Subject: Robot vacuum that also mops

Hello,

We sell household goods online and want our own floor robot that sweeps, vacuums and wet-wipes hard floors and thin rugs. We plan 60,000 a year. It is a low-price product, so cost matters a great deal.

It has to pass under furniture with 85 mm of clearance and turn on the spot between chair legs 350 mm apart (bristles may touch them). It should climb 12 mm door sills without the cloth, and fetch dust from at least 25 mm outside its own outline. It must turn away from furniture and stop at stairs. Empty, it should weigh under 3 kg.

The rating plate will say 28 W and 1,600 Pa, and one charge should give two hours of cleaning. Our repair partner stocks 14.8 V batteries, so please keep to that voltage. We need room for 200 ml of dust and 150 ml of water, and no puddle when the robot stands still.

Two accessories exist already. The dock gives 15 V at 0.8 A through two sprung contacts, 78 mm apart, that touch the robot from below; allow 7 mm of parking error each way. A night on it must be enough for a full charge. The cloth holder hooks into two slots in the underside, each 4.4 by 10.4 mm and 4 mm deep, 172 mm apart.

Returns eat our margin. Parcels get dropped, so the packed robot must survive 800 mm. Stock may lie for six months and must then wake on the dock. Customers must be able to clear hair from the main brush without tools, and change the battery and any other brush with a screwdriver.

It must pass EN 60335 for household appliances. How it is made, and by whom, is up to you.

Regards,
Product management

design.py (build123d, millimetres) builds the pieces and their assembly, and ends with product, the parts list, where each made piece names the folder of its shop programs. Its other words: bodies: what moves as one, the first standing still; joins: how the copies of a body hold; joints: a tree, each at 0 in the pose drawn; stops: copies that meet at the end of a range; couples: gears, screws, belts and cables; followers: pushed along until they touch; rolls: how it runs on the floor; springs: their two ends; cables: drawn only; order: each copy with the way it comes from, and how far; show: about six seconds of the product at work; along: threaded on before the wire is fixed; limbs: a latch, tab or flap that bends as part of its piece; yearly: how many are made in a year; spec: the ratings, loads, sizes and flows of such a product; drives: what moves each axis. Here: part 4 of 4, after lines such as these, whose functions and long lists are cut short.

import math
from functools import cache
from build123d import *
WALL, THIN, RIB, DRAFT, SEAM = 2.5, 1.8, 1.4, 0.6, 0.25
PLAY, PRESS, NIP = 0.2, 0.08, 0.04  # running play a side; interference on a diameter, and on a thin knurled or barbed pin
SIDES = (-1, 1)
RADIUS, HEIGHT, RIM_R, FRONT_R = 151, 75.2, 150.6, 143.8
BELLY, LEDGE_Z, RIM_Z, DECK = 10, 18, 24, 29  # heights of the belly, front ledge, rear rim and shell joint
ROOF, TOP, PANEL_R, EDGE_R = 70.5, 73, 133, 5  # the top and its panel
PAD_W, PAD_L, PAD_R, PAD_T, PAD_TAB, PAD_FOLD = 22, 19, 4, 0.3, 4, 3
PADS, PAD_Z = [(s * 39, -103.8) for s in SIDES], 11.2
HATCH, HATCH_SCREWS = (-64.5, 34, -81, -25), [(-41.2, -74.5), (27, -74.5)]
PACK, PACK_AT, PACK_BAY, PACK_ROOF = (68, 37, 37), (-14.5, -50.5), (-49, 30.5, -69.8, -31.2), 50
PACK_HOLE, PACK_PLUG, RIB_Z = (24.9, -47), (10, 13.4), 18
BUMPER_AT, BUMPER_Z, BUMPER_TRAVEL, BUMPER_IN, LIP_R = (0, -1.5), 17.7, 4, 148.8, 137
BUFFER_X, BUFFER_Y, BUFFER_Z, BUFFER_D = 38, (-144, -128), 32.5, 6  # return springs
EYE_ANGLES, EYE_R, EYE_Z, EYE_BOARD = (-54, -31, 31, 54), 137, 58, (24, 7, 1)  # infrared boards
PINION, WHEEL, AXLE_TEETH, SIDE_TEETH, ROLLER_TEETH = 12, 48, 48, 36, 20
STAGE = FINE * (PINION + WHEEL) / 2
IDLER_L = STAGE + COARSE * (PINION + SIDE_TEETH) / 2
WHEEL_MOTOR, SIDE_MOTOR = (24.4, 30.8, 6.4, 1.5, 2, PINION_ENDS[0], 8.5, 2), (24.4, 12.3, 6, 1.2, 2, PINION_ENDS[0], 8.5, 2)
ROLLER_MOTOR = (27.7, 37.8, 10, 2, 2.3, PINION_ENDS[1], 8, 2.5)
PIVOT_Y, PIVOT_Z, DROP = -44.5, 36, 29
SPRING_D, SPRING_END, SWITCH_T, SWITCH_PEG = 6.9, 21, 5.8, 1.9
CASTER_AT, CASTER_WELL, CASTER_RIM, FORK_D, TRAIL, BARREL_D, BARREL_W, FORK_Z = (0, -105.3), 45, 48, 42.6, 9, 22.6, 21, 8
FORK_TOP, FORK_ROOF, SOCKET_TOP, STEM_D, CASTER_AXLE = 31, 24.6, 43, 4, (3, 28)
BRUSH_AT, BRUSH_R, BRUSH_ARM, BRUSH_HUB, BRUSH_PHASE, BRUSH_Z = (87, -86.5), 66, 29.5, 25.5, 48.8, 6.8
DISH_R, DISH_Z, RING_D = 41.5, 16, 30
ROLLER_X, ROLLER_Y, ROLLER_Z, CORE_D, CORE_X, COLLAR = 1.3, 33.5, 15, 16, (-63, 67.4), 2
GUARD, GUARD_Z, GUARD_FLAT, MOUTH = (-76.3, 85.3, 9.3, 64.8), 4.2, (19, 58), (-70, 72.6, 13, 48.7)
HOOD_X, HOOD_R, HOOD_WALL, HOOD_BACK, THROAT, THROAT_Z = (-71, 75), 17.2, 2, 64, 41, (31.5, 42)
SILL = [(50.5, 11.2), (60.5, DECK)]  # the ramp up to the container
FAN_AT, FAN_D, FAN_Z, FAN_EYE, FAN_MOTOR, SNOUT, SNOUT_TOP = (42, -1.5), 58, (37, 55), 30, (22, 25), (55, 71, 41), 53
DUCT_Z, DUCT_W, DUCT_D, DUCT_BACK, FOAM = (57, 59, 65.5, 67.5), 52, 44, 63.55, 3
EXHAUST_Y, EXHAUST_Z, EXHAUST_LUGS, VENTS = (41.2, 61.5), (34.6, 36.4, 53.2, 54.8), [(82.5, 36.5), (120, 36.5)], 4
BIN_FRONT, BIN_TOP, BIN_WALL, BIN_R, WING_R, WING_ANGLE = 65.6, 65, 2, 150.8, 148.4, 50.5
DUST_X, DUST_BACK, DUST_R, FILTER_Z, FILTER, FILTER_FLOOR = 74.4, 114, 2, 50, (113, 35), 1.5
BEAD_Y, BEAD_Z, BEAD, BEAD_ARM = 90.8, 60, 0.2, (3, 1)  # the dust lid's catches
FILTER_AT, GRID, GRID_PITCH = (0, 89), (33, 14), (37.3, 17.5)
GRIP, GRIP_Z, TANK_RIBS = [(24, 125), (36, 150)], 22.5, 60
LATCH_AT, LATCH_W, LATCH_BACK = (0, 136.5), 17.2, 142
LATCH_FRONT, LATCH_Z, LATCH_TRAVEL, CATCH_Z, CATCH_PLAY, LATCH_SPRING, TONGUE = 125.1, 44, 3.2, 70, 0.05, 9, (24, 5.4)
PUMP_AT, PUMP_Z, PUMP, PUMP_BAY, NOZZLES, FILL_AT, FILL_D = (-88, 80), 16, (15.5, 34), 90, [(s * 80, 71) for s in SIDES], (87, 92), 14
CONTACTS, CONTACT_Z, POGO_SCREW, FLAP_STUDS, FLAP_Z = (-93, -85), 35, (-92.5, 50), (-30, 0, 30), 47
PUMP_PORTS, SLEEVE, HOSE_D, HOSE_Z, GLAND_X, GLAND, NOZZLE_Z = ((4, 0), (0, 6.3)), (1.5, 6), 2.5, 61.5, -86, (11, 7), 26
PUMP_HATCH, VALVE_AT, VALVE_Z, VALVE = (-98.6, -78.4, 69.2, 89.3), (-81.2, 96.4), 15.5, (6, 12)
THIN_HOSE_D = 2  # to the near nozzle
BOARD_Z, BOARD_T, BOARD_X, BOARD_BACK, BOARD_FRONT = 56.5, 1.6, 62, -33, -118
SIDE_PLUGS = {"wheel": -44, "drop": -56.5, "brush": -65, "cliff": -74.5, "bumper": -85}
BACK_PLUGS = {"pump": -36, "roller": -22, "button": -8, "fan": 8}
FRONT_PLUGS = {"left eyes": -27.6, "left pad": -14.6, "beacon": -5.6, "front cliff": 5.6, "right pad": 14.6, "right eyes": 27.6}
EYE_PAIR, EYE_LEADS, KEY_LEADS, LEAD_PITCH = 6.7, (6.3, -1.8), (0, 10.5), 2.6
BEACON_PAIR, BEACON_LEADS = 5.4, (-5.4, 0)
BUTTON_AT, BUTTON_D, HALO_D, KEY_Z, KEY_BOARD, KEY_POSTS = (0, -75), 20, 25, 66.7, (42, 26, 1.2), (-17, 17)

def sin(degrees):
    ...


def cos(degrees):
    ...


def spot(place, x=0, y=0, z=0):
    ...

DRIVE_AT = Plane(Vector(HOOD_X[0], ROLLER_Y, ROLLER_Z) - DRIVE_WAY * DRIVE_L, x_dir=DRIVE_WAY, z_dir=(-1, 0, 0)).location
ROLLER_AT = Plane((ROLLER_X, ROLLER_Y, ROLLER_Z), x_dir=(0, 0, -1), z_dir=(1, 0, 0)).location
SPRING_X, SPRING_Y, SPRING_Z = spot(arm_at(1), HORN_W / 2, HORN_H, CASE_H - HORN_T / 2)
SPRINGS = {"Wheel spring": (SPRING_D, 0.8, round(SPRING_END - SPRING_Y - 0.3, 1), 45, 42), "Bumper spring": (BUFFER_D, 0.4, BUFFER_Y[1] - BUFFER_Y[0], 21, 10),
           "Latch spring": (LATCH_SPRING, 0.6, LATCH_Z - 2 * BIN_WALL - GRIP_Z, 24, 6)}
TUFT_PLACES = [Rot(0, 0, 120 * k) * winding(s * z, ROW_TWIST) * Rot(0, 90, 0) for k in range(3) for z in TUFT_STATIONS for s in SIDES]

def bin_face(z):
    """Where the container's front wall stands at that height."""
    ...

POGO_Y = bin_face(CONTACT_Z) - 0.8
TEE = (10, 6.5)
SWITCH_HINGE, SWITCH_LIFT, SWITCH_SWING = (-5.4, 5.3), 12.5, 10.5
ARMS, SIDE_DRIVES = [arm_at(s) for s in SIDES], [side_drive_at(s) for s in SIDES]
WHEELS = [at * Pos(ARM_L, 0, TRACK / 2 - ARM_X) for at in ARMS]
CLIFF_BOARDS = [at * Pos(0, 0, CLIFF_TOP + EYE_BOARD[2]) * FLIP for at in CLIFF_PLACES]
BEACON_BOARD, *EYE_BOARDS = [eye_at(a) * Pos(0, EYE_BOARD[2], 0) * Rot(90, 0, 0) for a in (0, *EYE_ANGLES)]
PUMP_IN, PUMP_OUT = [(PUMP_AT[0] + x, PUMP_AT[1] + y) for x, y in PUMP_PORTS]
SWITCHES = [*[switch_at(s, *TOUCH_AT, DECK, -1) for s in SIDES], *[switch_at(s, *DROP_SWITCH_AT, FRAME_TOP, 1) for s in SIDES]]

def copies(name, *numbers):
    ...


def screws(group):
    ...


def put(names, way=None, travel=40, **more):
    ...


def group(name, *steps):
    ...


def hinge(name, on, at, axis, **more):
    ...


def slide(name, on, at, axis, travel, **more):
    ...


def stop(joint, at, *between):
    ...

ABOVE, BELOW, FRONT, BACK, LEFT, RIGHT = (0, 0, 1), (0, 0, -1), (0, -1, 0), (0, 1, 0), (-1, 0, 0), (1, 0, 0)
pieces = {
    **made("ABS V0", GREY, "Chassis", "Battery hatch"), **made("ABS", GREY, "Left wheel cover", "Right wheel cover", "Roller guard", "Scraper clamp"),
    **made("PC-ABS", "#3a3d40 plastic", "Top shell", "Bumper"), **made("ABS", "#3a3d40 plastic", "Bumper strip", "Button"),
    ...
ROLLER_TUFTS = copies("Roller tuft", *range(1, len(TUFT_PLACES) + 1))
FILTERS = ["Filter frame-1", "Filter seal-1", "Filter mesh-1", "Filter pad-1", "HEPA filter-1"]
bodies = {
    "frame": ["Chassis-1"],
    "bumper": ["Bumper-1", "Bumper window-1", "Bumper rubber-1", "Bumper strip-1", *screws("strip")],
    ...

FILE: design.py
# The welds are ultrasonic, and the ridges that melt into them aren't drawn; panel and foam seals stick by tape
# The microswitches need no join: each stands on two pegs, under a blade of the top shell.
joins = [
    *[[p, "Chassis-1", "glue"] for p in copies("Cliff window", 1, 2, 3)],
    *[[f"Infrared board-{k}", f"Cliff window-{k}" if k < 4 else "Sensor rail-1", "glue"] for k in range(1, 8)], ["Beacon board-1", "Sensor rail-1", "glue"],
    ["Top panel-1", "Top shell-1", "glue"], ["Light guide-1", "Top shell-1", "glue"], ["Tact switch-1", "Button board-1", "solder"],
    ["Bumper window-1", "Bumper-1", "glue"], ["Bumper rubber-1", "Bumper-1", "glue"],
    ["Caster stem-1", "Caster fork-1", "press"], ["Caster axle-1", "Caster fork-1", "snap"], ["Stem clip-1", "Caster stem-1", "snap"],
    ["Roller blade-1", "Roller core-1", "overmould"], *[[p, "Roller core-1", "press"] for p in [*ROLLER_TUFTS, "Drive cap-1", "End plug-1"]], ["Roller stub-1", "End plug-1", "press"],
    ["Roller bush-1", "Bearing cap-1", "press"], ["Roller pinion-1", "Roller rotor-1", "press"], *[[p, "Roller gear case-1", "press"] for p in copies("Gear pin", 9, 10)],
    *[[p, "Contact holder-1", "press"] for p in copies("Spring pin", 1, 2)],
    ["Roller guard-1", "Chassis-1", "snap"],
    ["Suction duct-1", "Duct floor-1", "weld"], ["Exhaust lid-1", "Exhaust duct-1", "weld"], ["Fan seal-1", "Fan-1", "glue"], ["Inlet seal-1", "Roller hood-1", "glue"], ["Outlet seal-1", "Suction duct-1", "glue"],
    ["Tank cover-1", "Container-1", "weld"], ["Filter seal-1", "Filter frame-1", "press"], *[[p, "Tank cover-1", "press"] for p in ("Fill plug-1", "Pump cap-1")],
    *[[p, "Filter frame-1", "glue"] for p in ("Filter mesh-1", "HEPA filter-1")],
    ["Inlet flap-1", "Container-1", "snap"], ["Water pump-1", "Pump sleeve-1", "press"], ["Hose tee-1", "Hose gland-1", "press"],
    *[[p, "Container-1", "press"] for p in ["Pump sleeve-1", "Foot valve-1", *copies("Pump contact", 1, 2)]]]
# The bumper also swings and floats sideways in its slots; only its travel back is a joint
# The guard's two latches bend 2.3 at their tabs and aren't listed; the switch's plunger stays behind when the button lifts
BEAD_BEND = 4
joints = [
    slide("bumper", "frame", (0, -RADIUS, BUFFER_Z), BACK, BUMPER_TRAVEL), hinge("caster", "frame", (*CASTER_AT, FORK_TOP + 6), ABOVE), hinge("caster roller", "caster", (0, CASTER_AT[1] + TRAIL, BARREL_D / 2), RIGHT),
    hinge("roller", "frame", (ROLLER_X, ROLLER_Y, ROLLER_Z), RIGHT), hinge("fan", "frame", (*FAN_AT, FAN_Z[0]), ABOVE),
    *[hinge(f"roller {name}", "frame", spot(DRIVE_AT, x, 0, 7), RIGHT) for name, x in (("idler", IDLER_L), ("cluster", STAGE), ("rotor", 0))],
    slide("container", "frame", (0, 100, DECK), BACK, 90, comes_out=True, after={"latch": LATCH_TRAVEL}), slide("latch", "container", (*LATCH_AT, LATCH_Z), BELOW, LATCH_TRAVEL),
    slide("dust lid", "container", (*FILTER_AT, BIN_TOP), ABOVE, 20, comes_out=True, holds_by=["Dust lid-1", "Container-1"],
          after={"latch": LATCH_TRAVEL, "container": 90, "left bead": BEAD_BEND, "right bead": BEAD_BEND}),
    slide("button", "frame", (*BUTTON_AT, HEIGHT), BELOW, 0.25, range=[-2 * PLAY, 0.25], holds_by=["Tact plunger-1", "Tact switch-1"])]
# Shut, the container floats: the two foam seals and the spring pins press it back against its latch
stops = [
    stop("bumper", 0, "Bumper-1", "Top shell-1"), stop("bumper", BUMPER_TRAVEL, "Bumper-1", "Top shell-1"), stop("bumper", BUMPER_TRAVEL, "Bumper-1", "Chassis-1"),
    stop("latch", 0, "Latch retainer-1", "Container-1"), stop("latch", LATCH_TRAVEL, "Latch-1", "Container-1"),
    stop("container", 0, "Pump contact-1", "Spring pin-1"), stop("dust lid", 0, "Dust lid-1", "Container-1"), stop("button", -2 * PLAY, "Button-1", "Light guide-1"), stop("button", 0.25, "Tact plunger-1", "Tact switch-1")]
couples = [
    {"follows": "roller idler", "drive": "roller", "ratio": -ROLLER_TEETH / SIDE_TEETH, "between": ["Idler gear-1", "Roller gear-1"]},
    {"follows": "roller cluster", "drive": "roller idler", "ratio": -SIDE_TEETH / PINION, "between": ["Second gear-5", "Idler gear-1"]},
    {"follows": "roller rotor", "drive": "roller cluster", "ratio": -WHEEL / PINION, "between": ["Roller pinion-1", "Second gear-5"]}]
# Torques are the motors' (370: 3.5 mN m and, at its current limit, 13; 300: 0.7 and 3.2; 385: 6 and, at its limit, 21) through their gears, at 0.9 a stage.
drives = [{"joint": "roller", "by": ["Roller motor-1", "Roller rotor-1"], "rated": 0.029, "peak": 0.1, "speed": 8500}, {"joint": "fan", "by": ["Fan-1", "Fan impeller-1"], "rated": 0.006, "peak": 0.012, "speed": 108000}]
springs = [{"copy": "Latch spring-1", "from": ["container", [*LATCH_AT, GRIP_Z + BIN_WALL]], "to": ["latch", [*LATCH_AT, LATCH_Z - BIN_WALL]]}]
followers, modules = [], []


def gear_train(name, on, at, axis, k, output, count, rotor):
    """Bodies, hinges and meshes of the three stages that lead to joint name; k numbers the gears' copies."""
    stages = [(f"{name} second gear", 2 * STAGE, f"Second gear-{k}", count), (f"{name} first gear", STAGE, f"First gear-{k}", WHEEL), (f"{name} rotor", 0, f"Motor pinion-{k}", WHEEL)]
    driver, wheel = name, output
    for body, x, gear, wheel_teeth in stages:
        bodies[body] = [gear] if x else [gear, rotor]
        joints.append(hinge(body, on, spot(at, x, 0, 5), axis))
        couples.append({"follows": body, "drive": driver, "ratio": -wheel_teeth / PINION, "between": [gear, wheel]})
        driver, wheel = body, gear
    joins.append([f"Motor pinion-{k}", rotor, "press"])


def gearbox_steps(case, can, rotor, k, out):
    back = tuple(-v for v in out)
    return [put(case), put([can, rotor], back), put(copies("Motor screw", 2 * k - 1, 2 * k), out), put(copies("Gear pin", 2 * k - 1, 2 * k), out), put(f"Motor pinion-{k}", out), put(f"First gear-{k}", out), put(f"Second gear-{k}", out)]


for n, (side, word) in enumerate(zip(SIDES, ("left", "right")), 1):
    arm, frame, cover = (f"{word.title()} {name}-1" for name in ("arm", "wheel frame", "wheel cover"))
    out, inward, bushes, tufts = (side, 0, 0), (-side, 0, 0), copies("Axle bush", 2 * n - 1, 2 * n), copies("Bristle tuft", 3 * n - 2, 3 * n - 1, 3 * n)
    bodies |= {f"{word} arm": [arm, f"Arm lid-{n}", f"Wheel motor-{n}", *bushes, *copies("Gear pin", 2 * n - 1, 2 * n), *copies("Motor screw", 2 * n - 1, 2 * n), *screws(f"{word} arm")],
               f"{word} wheel": [f"Tyre-{n}", f"Wheel hub-{n}", f"Axle-{n}", f"Axle gear-{n}"], f"{word} brush": [f"Side brush-{n}", f"Brush arms-{n}", *tufts, f"Brush gear-{n}", *screws(f"{word} brush")],
               f"{word} bumper lever": [f"Switch lever-{n}"], f"{word} drop lever": [f"Switch lever-{n + 2}"]}
    joints += [hinge(f"{word} arm", "frame", spot(ARMS[n - 1]), LEFT, range=[0, DROP], lifted=True), hinge(f"{word} wheel", f"{word} arm", spot(WHEELS[n - 1]), RIGHT),
               hinge(f"{word} brush", "frame", (side * BRUSH_AT[0], BRUSH_AT[1], DISH_Z + 4), (0, 0, -side)),
               hinge(f"{word} bumper lever", "frame", spot(SWITCHES[n - 1], *SWITCH_HINGE, SWITCH_T / 2), (0, 0, -side), range=[0, SWITCH_SWING]),
               hinge(f"{word} drop lever", "frame", spot(SWITCHES[n + 1], *SWITCH_HINGE, SWITCH_T / 2), (0, 0, side), range=[0, SWITCH_SWING])]
    gear_train(f"{word} wheel", f"{word} arm", ARMS[n - 1], RIGHT, n, f"Axle gear-{n}", AXLE_TEETH, f"Wheel rotor-{n}")
    gear_train(f"{word} brush", "frame", SIDE_DRIVES[n - 1], (0, 0, -side), n + 2, f"Brush gear-{n}", SIDE_TEETH, f"Side rotor-{n}")
    joins += [*[[p, arm, "press"] for p in bushes + copies("Gear pin", 2 * n - 1, 2 * n)], *[[p, f"Side gear case-{n}", "press"] for p in copies("Gear pin", 2 * n + 3, 2 * n + 4)],
              [f"Axle gear-{n}", f"Axle-{n}", "press"], [f"Wheel hub-{n}", f"Axle-{n}", "press"], [f"Tyre-{n}", f"Wheel hub-{n}", "overmould"],
              *[[f"Brush arms-{n}", p, "overmould"] for p in (f"Side brush-{n}", *tufts)]]
    stops += [stop(f"{word} arm", 0, arm, frame), stop(f"{word} arm", DROP, arm, cover)]
    followers += [{"joint": f"{word} bumper lever", "between": [f"Switch lever-{n}", "Bumper-1"], "toward": -1}, {"joint": f"{word} drop lever", "between": [f"Switch lever-{n + 2}", arm], "toward": -1}]
    drives += [{"joint": f"{word} wheel", "by": [f"Wheel motor-{n}", f"Wheel rotor-{n}"], "rated": 0.16, "peak": 0.6, "speed": 470},
               {"joint": f"{word} brush", "by": [f"Side motor-{n}", f"Side rotor-{n}"], "rated": 0.024, "peak": 0.11, "speed": 870}]
    springs += [{"copy": f"Wheel spring-{n}", "from": [f"{word} arm", [side * SPRING_X, SPRING_END - SPRINGS["Wheel spring"][2], SPRING_Z]], "to": ["frame", [side * SPRING_X, SPRING_END, SPRING_Z]]},
                {"copy": f"Bumper spring-{n}", "from": ["bumper", [side * BUFFER_X, BUFFER_Y[0], BUFFER_Z]], "to": ["frame", [side * BUFFER_X, BUFFER_Y[1], BUFFER_Z]]}]
    modules += [
        group(f"{word} side drive", *gearbox_steps(f"Side gear case-{n}", f"Side motor-{n}", f"Side rotor-{n}", n + 2, BELOW), put(f"Brush gear-{n}", BELOW), put(f"Side gear lid-{n}", BELOW), put(screws(f"{word} side"), BELOW)),
        put(f"@{word} side drive", ABOVE, 60),
        group(f"{word} wheel", put(f"Wheel hub-{n}"), put(f"Tyre-{n}", out), put(f"Axle-{n}", inward)),
        group(f"{word} module", *gearbox_steps(arm, f"Wheel motor-{n}", f"Wheel rotor-{n}", n, out), put(bushes[0], inward), put(bushes[1], out), put(f"@{word} wheel", inward, 60), put(f"Axle gear-{n}", out),
              put(f"Arm lid-{n}", out), put(screws(f"{word} arm"), out)),
        put(frame, ABOVE, 60), put(f"@{word} module", BELOW, 80), put(cover, BELOW), put([f"Microswitch-{n}", f"Switch lever-{n}"], ABOVE), put([f"Microswitch-{n + 2}", f"Switch lever-{n + 2}"], ABOVE),
        put(f"Wheel spring-{n}", ABOVE), group(f"{word} brush", put([f"Side brush-{n}", *tufts]), put(f"Brush arms-{n}", ABOVE, 15))]

tufting = [put(ROLLER_TUFTS[k:k + 2], Plane(ROLLER_AT * TUFT_PLACES[k]).z_dir, 12) for k in range(0, len(TUFT_PLACES), 2)]
order = [
    put("Chassis-1"), put(copies("Charging pad", 1, 2), BELOW), *[put(copies(name, 1, 2, 3), ABOVE) for name in ("Cliff window", "Cliff baffle", "Infrared board")],
    group("caster roller", put("Caster roller-1"), put("Caster axle-1", RIGHT)), group("caster", put("Caster fork-1"), put("Caster stem-1", BELOW), put("@caster roller", BELOW)),
    put("@caster", BELOW, 50), put("Stem clip-1", LEFT, 12), put("Nose weight-1", ABOVE), put(screws("weight"), ABOVE),
    *modules, put(screws("side feet"), ABOVE), put(screws("covers"), BELOW), put(screws("frames"), ABOVE),
    group("bearing", put("Bearing cap-1"), put("Roller bush-1", LEFT)),
    group("roller", put("Roller core-1"), put("Roller blade-1", RIGHT, 140), *tufting, put("Drive cap-1", LEFT), put("End plug-1", RIGHT), put("Roller stub-1", RIGHT),
          put("Felt washer-1", RIGHT), put("@bearing", RIGHT)),
    group("roller drive", put("Roller gear case-1"), put(["Roller motor-1", "Roller rotor-1"], RIGHT), put(copies("Roller motor screw", 1, 2), LEFT), put(copies("Gear pin", 9, 10), LEFT), put("Roller pinion-1", LEFT),
          put("Second gear-5", LEFT), put("Idler gear-1", LEFT), put("Roller gear-1", LEFT), put("Roller gear lid-1", LEFT), put(screws("roller lid"), LEFT)),
    group("roller unit", put("Roller hood-1"), put("@roller", BELOW), put("@roller drive", LEFT, 60), put(screws("roller case"), RIGHT, 12)),
    put("@roller unit", ABOVE, 80), put(screws("hood"), ABOVE),
    group("contacts", put("Contact holder-1"), put(copies("Spring pin", 1, 2), BACK)), put("@contacts", ABOVE), put(screws("contacts"), ABOVE), put("Fan mount-1", ABOVE),
    group("fan", put("Exhaust duct-1"), put("Exhaust lid-1", ABOVE), put(["Fan-1", "Fan impeller-1"], FRONT), put("Fan seal-1", ABOVE)), put("@fan", ABOVE, 60), put(screws("exhaust"), ABOVE),
    group("duct", put("Duct floor-1"), put("Suction duct-1", ABOVE)), put("@duct", ABOVE), put(screws("duct"), ABOVE), put(["Inlet seal-1", "Outlet seal-1"], BACK),
    put("Main board-1", ABOVE), put(screws("board"), ABOVE), put(copies("Bumper spring", 1, 2), ABOVE),
    group("rail", put("Sensor rail-1"), put([*copies("Infrared board", 4, 5, 6, 7), "Beacon board-1"], ABOVE)), put("@rail", ABOVE), put(screws("rail"), ABOVE),
    group("button board", put("Button board-1"), put(["Tact switch-1", "Tact plunger-1"], ABOVE)),
    group("top", put("Top shell-1"), put("Top panel-1", ABOVE), put("Light guide-1", BELOW), put("Button-1", BELOW), put("@button board", BELOW), put(screws("button"), BELOW)),
    group("filter", put("Filter frame-1"), put("Filter seal-1", BELOW), *[put(p, ABOVE) for p in FILTERS[2:]]),
    group("pump", put("Water pump-1"), put("Pump sleeve-1", BELOW)), group("gland", put("Hose gland-1"), put("Hose tee-1", FRONT)),

    group("container", put("Container-1"), put(copies("Pump contact", 1, 2), FRONT), put("Inlet flap-1", path=[[0, 6, 0], [0, 0, 50]]), put("@pump", ABOVE, 60), put("Foot valve-1", ABOVE, 60), put("@gland", ABOVE),
          put("Latch spring-1", ABOVE, 60), put("Latch-1", ABOVE, 60), put("Latch retainer-1", BELOW), put(screws("latch"), BELOW), put("Tank cover-1", ABOVE), put(["Fill plug-1", "Pump cap-1"], ABOVE), put("@filter", ABOVE), put("Dust lid-1", ABOVE)),
    # The container may as well go in last, when its latch ducks under the catch
    put("@container", BACK, 100), put("@top", ABOVE, 60), put(screws("shell"), BELOW, 60),
    group("bumper", put("Bumper-1"), put("Bumper window-1", BACK, 160), put("Bumper rubber-1", FRONT)), put("@bumper", path=[[0, 0, TOP - ROOF], [0, -170, 0]]), put("Bumper strip-1", BELOW), put(screws("strip"), BELOW),
    group("guard", put("Roller guard-1"), put("Scraper-1", BELOW), put(copies("Guard wire", 1, 2), BELOW), put("Scraper clamp-1", BELOW), put(screws("guard"), BELOW)),
    put("@guard", turn={"at": [0, GUARD[2], BELLY], "axis": LEFT, "angle": 16}, path=[[0, 8 * cos(16), -8 * sin(16)], [0, 0, -30]]),
    put("Battery pack-1", BELOW, 60), put("Battery hatch-1", turn={"at": [0, HATCH[3], BELLY], "axis": RIGHT, "angle": 12}, path=[[0, -3.4, -0.7], [0, 0, -30]]), put(screws("hatch"), BELOW),
    put("@left brush", BELOW), put("@right brush", BELOW), put(screws("left brush") + screws("right brush"), BELOW)]


def cable(d, finish, *points, body="frame", ends_on=None):
    """A cable through (place, direction) pairs; its last point may lie on another body."""
    on = [body] * (len(points) - 1) + [ends_on or body]
    return {"d": d, "finish": finish, "through": [[b, list(at), list(way)] for b, (at, way) in zip(on, points)]}


def leads(apart, points, *ends, d=1.1, colours=None, **more):
    """Wires that run side by side, and part toward their terminals: red first, black last. A point's third vector, if it has one, is their spacing there."""
    colours, middle = colours or ["red", *["white", "yellow", "blue", "green"][:len(ends) - 2], "black"], (len(ends) - 1) / 2
    run = lambda k: [(tuple(Vector(at) + Vector(*own or [apart]) * (k - middle)), way) for at, way, *own in points]
    return [cable(d, f"{colour} rubber", *run(k), *end, **more) for k, (colour, end) in enumerate(zip(colours, ends))]


def row(at, step, n, way):
    """Ends for n terminals that stand in a row."""
    return [[(tuple(Vector(at) + Vector(step) * (k - (n - 1) / 2)), way)] for k in range(n)]


def motor_tabs(at, sizes, height):
    return [spot(at, s * sizes[0] / 3, 0, -sizes[1] - height) for s in SIDES]


# Electrics
#   CELLS  14.8 V (12 to 16.8) through a 10 A plug and the 5 A fuse, from the pack, whose own board cuts off shorts, overcharge and deep discharge
#   +BATT  CELLS behind the main switch, a transistor that the button turns on and the processor holds; off, the board draws 31 uA
#   DOCK   15 V 0.8 A from the two pads, through a 1.5 A fuse to the charger chip, which needs no processor: it gives CELLS 0.5 A up to 16.7 V, and so wakes a flat pack
#          The processor only stops it, when the pack is full or its thermistor hot or cold.
#   +3V3   0.6 A from the step-down converter, which +BATT or DOCK feeds, for processor, radio, encoders and sensors
#   All motors are pulsed down to their 12 V. Those of wheels and brushes are screwed on with thread-locking patches.
#   wheel motors (0.8 A at stall)  an H-bridge each, limited to 0.6 A, which the gears bear; six wires, with the Hall encoder's supply and two signals
#   roller motor (4 A at stall)    an H-bridge, limited to 1.8 A; two wires
#   side motors (0.4 A at stall)   a low-side switch and diode each, and their own PTC against a jam; two wires each, changed over on the left motor, so that the brushes counter-rotate
#   fan (1 A)                      its own driver; four wires: supply, return, speed setting, tacho
#   pump (0.06 A)                  low-side switch, pulsed; two wires to the spring contacts, two from the container's studs
#   cliff and wall sensors         four wires each; a low-side switch pulses the lamps at 43 mA, and the reading with them off is subtracted; one that daylight blinds counts as a cliff
#   dock receivers                 two 38 kHz modules at the nose; four wires
#   bumper and wheel-drop switches two wires each to inputs; a wheel in the last 2 degrees of its drop, a cliff or the button stops all motors
#   Each lead ends in a keyed plug; those of the pump push onto its studs. Neighbours that fit each other's sockets have like pins, so a swap does no harm:
#   PH 2 for side motors, pump and pads, PH 3 for the switches, PH 4 for the 3.3 V boards, PH 5 for the fan, PH 6 for the wheels, XH 2 for the roller.
PLUG_Z, PLUG_PITCH = BOARD_Z + BOARD_T + 2.4, 2
holes = lambda board, way, at=EYE_LEADS: [[(spot(board, at[0] + LEAD_PITCH * (k - 1.5), at[1]), way)] for k in range(4)]
back_plug = lambda name: ((BACK_PLUGS[name], BOARD_BACK, PLUG_Z), BACK)
front_plug = lambda name: ((FRONT_PLUGS[name], BOARD_FRONT, PLUG_Z), FRONT)
eye_plug = lambda word, half: ((FRONT_PLUGS[f"{word} eyes"] + half * (4 if word == "right" else -4), BOARD_FRONT, PLUG_Z), FRONT)
outward = lambda k, turn: (sin(EYE_ANGLES[k] + turn), -cos(EYE_ANGLES[k] + turn), 0)
PUMP_TOP, STUD_Y = PUMP_Z + PUMP[1], bin_face(CONTACT_Z) + 4.6
ROLLER_TABS = motor_tabs(DRIVE_AT, ROLLER_MOTOR, 5)
cables = [
    # The pack's lead hangs in a loop, so that the pack comes out of the hatch before it is unplugged.
    *[cable(1.5, f"{colour} rubber", ((PACK_AT[0] + PACK[0] / 2, -61, 39 + 2.6 * k), (1, 0, -0.6)), ((x, -61, 30), BELOW), ((x, -54, 16.5), BACK), ((x, PACK_HOLE[1] + k, 26), ABOVE), ((PACK_HOLE[0], PACK_HOLE[1] + 3.96 * k, BOARD_Z - 10), ABOVE))
      for colour, k, x in (("red", -1, 24), ("white", 0, 25.7), ("black", 1, 27.4))],
    *leads((2, 0, 0), [back_plug("roller"), ((-20, -12, 58), (0, 1, -0.2))], [(ROLLER_TABS[0], (-1, 0.5, 0))], [((-20, 6, 49), (0, 1, -0.5)), (ROLLER_TABS[1], LEFT)]),
    *leads((-1.6, 0, 0), [back_plug("pump"), ((-39, -18, 49), (-0.1, 0.6, -1)), ((-45, 7, 37), (-0.3, 1, 0)), ((-60, 28, 39), (-0.4, 1, 0.3)), ((-68, 48, 47), (-0.8, 1, 0.2))],
           *[[((x + 5, 54, 44), (-1, 0.2, -0.6)), ((x, POGO_Y - 9.6, CONTACT_Z + 0.5), BELOW)] for x in CONTACTS[::-1]]),
    # The fan's wires take the first four of its plug's five pins.
    *leads((-1.2, 0.5, 0), [((BACK_PLUGS["fan"] + PLUG_PITCH / 2, BOARD_BACK, PLUG_Z), BACK, (-PLUG_PITCH, 0, 0)), ((9, -22.5, 51), BELOW), ((17, -16, 35), (1, 0.6, -0.3))],
           *row((FAN_AT[0] - FAN_MOTOR[0] / 2 * cos(30), FAN_AT[1] - FAN_MOTOR[0] / 4, 34.5), (-0.6, 1, 0), 4, (cos(30), 0.5, 0)), colours=["red", "black", "white", "yellow"]),
    # The button's lead hangs in a loop, so that it is plugged in with the top shell held 70 up, and takes a half twist on its way up.
    *leads((1, 0, 0), [(*back_plug("button"), (-PLUG_PITCH, 0, 0)), ((-8, -24.5, 52), BELOW, LEFT), ((-8, -24, 33), BELOW, LEFT), ((-8, -18, 27), BACK, LEFT), ((-8, -12, 33), ABOVE, LEFT),
                       ((-8, -12.5, 43.5), ABOVE, (0, 1.3, 0)), ((-8, -13, 54), ABOVE), ((-5, -26, 65), FRONT), ((-1, -42, 65.5), FRONT),
                       ((0, -57, 62.5), (0, -1, -0.1))], *row((BUTTON_AT[0], BUTTON_AT[1] + KEY_LEADS[1], KEY_Z - KEY_BOARD[2]), (LEAD_PITCH, 0, 0), 4, (0, -0.6, 1)), d=0.9),
    *leads((1, 0, 0), [front_plug("front cliff"), ((6, -127, 59), (0, -1, -0.5)), ((EYE_LEADS[0], -133.7, 49), BELOW)], *holes(CLIFF_BOARDS[0], BELOW), d=0.9),
    *leads((1, 0, 0), [front_plug("beacon")], *holes(BEACON_BOARD, FRONT, BEACON_LEADS), d=0.9),
    *leads((0, 0, -1), [eye_plug("left", -1), ((-35, -124, 65), (-1, 0.1, 0.1)), ((-52, -106, 65), (-1, 1, 0)), ((-88, -86, 62), (-1, 0.3, -0.1))], *holes(EYE_BOARDS[0], outward(0, -25)), d=0.9),
    *leads((0, 0, -1), [eye_plug("left", 1), ((-39, -124, 60), (-1, 0.1, 0)), ((-55, -119.5, 59.5), (-1, 0.3, -0.1))], *holes(EYE_BOARDS[1], outward(1, -35)), d=0.9),
    *leads((0, 0, 1), [eye_plug("right", 1), ((39, -124, 60), (1, 0.1, 0)), ((58.3, -118.3, 60), (1, 0.5, 0)), ((68, -110, 58.5), (1, 0.4, -0.1))], *holes(EYE_BOARDS[2], outward(2, 25)), d=0.9),
    *leads((0, 0, 1), [eye_plug("right", -1), ((35, -124, 65), (1, 0.1, 0.1)), ((52, -106, 65), (1, 1, 0)), ((98, -76, 62), (1, 0.4, -0.2))], *holes(EYE_BOARDS[3], outward(3, 25)), d=0.9),
    *[cable(0.9, f"{colour} rubber", ((x, STUD_Y, CONTACT_Z + 1.2), ABOVE), ((x, STUD_Y - 1, PUMP_TOP - 3), ABOVE), ((PUMP_AT[0] + dx, PUMP_AT[1] + dy, PUMP_TOP + 1.4), BACK), body="container")
      for colour, x, (dx, dy) in zip(("black", "red"), CONTACTS, ((-4, -4), (0, -6)))],
    # Silicone hoses, 1.5 in the bore: from the foot valve, which keeps the tank from siphoning, to the pump, on to the tee, and from there to the far nozzle
    *[cable(HOSE_D, "clear", *points, body="container") for points in (
        [((*PUMP_IN, PUMP_TOP + 3), ABOVE), ((PUMP_IN[0], PUMP_BAY - 1, HOSE_Z), BACK), ((PUMP_IN[0], PUMP_BAY + 4, HOSE_Z), BACK), ((-82, 103.5, 51), BELOW), ((*VALVE_AT, VALVE_Z + VALVE[1] + 4), BELOW)],
        [((*PUMP_OUT, PUMP_TOP + 3), ABOVE), ((*PUMP_OUT, HOSE_Z - TEE[1]), ABOVE)],
        [((PUMP_OUT[0], PUMP_OUT[1] + TEE[0], HOSE_Z), BACK), ((-86, 109, 59), (0.3, 1, -0.1)), ((-72, 119.6, 56), RIGHT), ((72, 119.6, 56), RIGHT), ((84, 108, 54), FRONT), ((81, 82, 48), (0, -1, -0.5)),
         ((*NOZZLES[1], NOZZLE_Z), BELOW)])],
    # The short hose to the near nozzle is 1 in the bore, so that both nozzles get their share of the water
    cable(THIN_HOSE_D, "clear", ((PUMP_OUT[0], PUMP_OUT[1] - TEE[0], HOSE_Z), (0.2, -1, -0.2)), ((-81, 69.8, 52), (0.35, 0, -1)), ((*NOZZLES[0], NOZZLE_Z), BELOW), body="container")]

for k, (side, word) in enumerate(zip(SIDES, ("left", "right"))):
    at = lambda x, y, z: (side * x, y, z)
    plug = lambda name: (at(BOARD_X, SIDE_PLUGS[name], PLUG_Z), at(1, 0, 0))
    pins = lambda switch: sorted((spot(Pos(0, 0, 0.6) * switch, x, -4.6, SWITCH_T / 2) for x in (-5.08, 0)), key=lambda p: -abs(p[0]))
    near, far = motor_tabs(SIDE_DRIVES[k], SIDE_MOTOR, 2)[::-1]
    socket = spot(ARMS[k], 8.6, side * 5.5, -WHEEL_MOTOR[1] - 4.1)
    cables += [
        *leads((0, side, 0), [plug("wheel"), (at(74, -41, 56), at(0.7, 0.4, -0.8))], *row(socket, (0, side / 2, 0), 6, BELOW), d=0.9, ends_on=f"{word} arm"),
        *leads((0, 1.4, 0), [plug("drop"), (at(82, -50, 63.5), at(1, 0.7, 0)), (at(98, -31, 65), at(1, 0.5, 0))], *[[(p, at(0.5, -0.2, -1))] for p in pins(SWITCHES[k + 2])[::-1]]),
        *leads((0, 0, 1.2), [plug("brush"), (at(69, -72, 55), at(0, -1, -0.5)), (at(60, -85, 52), at(-1, -0.6, 0))], [(near, at(-1, -0.8, 0))], [(at(45, -88, 53), at(-1, -0.3, 0)), (far, at(-1, -1, -0.2))],
               colours=["red", "black"][::side]),
        *leads((0, side, 0), [plug("cliff"), (at(98, -77, 52), at(1, 0, -0.5))], *holes(CLIFF_BOARDS[k + 1], BELOW), d=0.9),
        *leads(at(-1, -1, 0), [plug("bumper"), (at(72, -92, 56), at(0.2, -1, -0.5))], *[[(p, BELOW)] for p in pins(SWITCHES[k])[::-1]]),
        cable(1.3, ("red rubber", "black rubber")[k], front_plug(f"{word} pad"), (at(23, -126, 56), at(1, 0, -0.3)), (at(32.5, -122, 48), BELOW), (at(31.5, -119, 27), at(-0.1, 0.3, -1)),
              (at(PADS[1][0] - PAD_W / 2 + 2, PADS[1][1] - 1, PAD_Z + WALL + 0.9), (0, 1, -0.3)))]

product = {
    "name": "Robot vacuum and mop, 306 mm", "yearly": 60000, "pieces": pieces, "bodies": bodies, "joins": joins, "joints": joints, "stops": stops, "couples": couples, "followers": followers,
    "limbs": [{"name": "flap", "of": "Inlet flap-1", "box": [[-THROAT - 2, -18, -0.5], [THROAT + 2, -2.5, 1.5]], "at": [0, bin_face(FLAP_Z) + BIN_WALL + 0.4, FLAP_Z - 2.5], "axis": RIGHT, "range": [0, 60]},
              *[{"name": f"{word} bead", "of": "Dust lid-1", "box": [[s * DUST_X - 2, BEAD_Y - 2, DUCT_Z[1]], [s * DUST_X + 2, BEAD_Y + 2, BIN_TOP - 0.2]], "at": [s * (DUST_X - 0.8), BEAD_Y, BIN_TOP], "axis": [0, s, 0],
                 "range": [0, BEAD_BEND]} for s, word in zip(SIDES, ("left", "right"))]],
    "drives": drives, "springs": springs, "cables": cables, "order": order,
    "rolls": {"along": FRONT, "wheels": [["left wheel", "Tyre-1"], ["right wheel", "Tyre-2"], ["caster roller", "Caster roller-1"]]},
    "show": [{"move": {"roll": 200, "left brush": 720, "right brush": 720, "roller": 1800, "fan": 3600}, "seconds": 2.5, "steady": True},
             {"move": {"bumper": BUMPER_TRAVEL}, "seconds": 0.4},
             {"move": {"roll": 60, "bumper": 0, "caster": 180, "left brush": 1260, "right brush": 1260, "roller": 3240, "fan": 6480}, "seconds": 1.8},
             {"move": {"latch": LATCH_TRAVEL}, "seconds": 0.3}, {"move": {"container": 70}, "seconds": 1}],
    # The mop holder with its cloth, which hooks into MOP_SLOTS under the nozzles, its sensor and the dock are left off
    "spec": {"size": [None, None, HEIGHT], "grams": 2400, "volts": 14.8, "watts": 28, "run_hours": 2,
             "flows": [{"of": "air", "bar": 0.016, "in": [0, SILL[1][0] - 6, THROAT_Z[0] + 2], "out": [130, sum(EXHAUST_Y) / 2, sum(EXHAUST_Z) / 4], "open": {"flap": 60}, "bore": 5}]}}
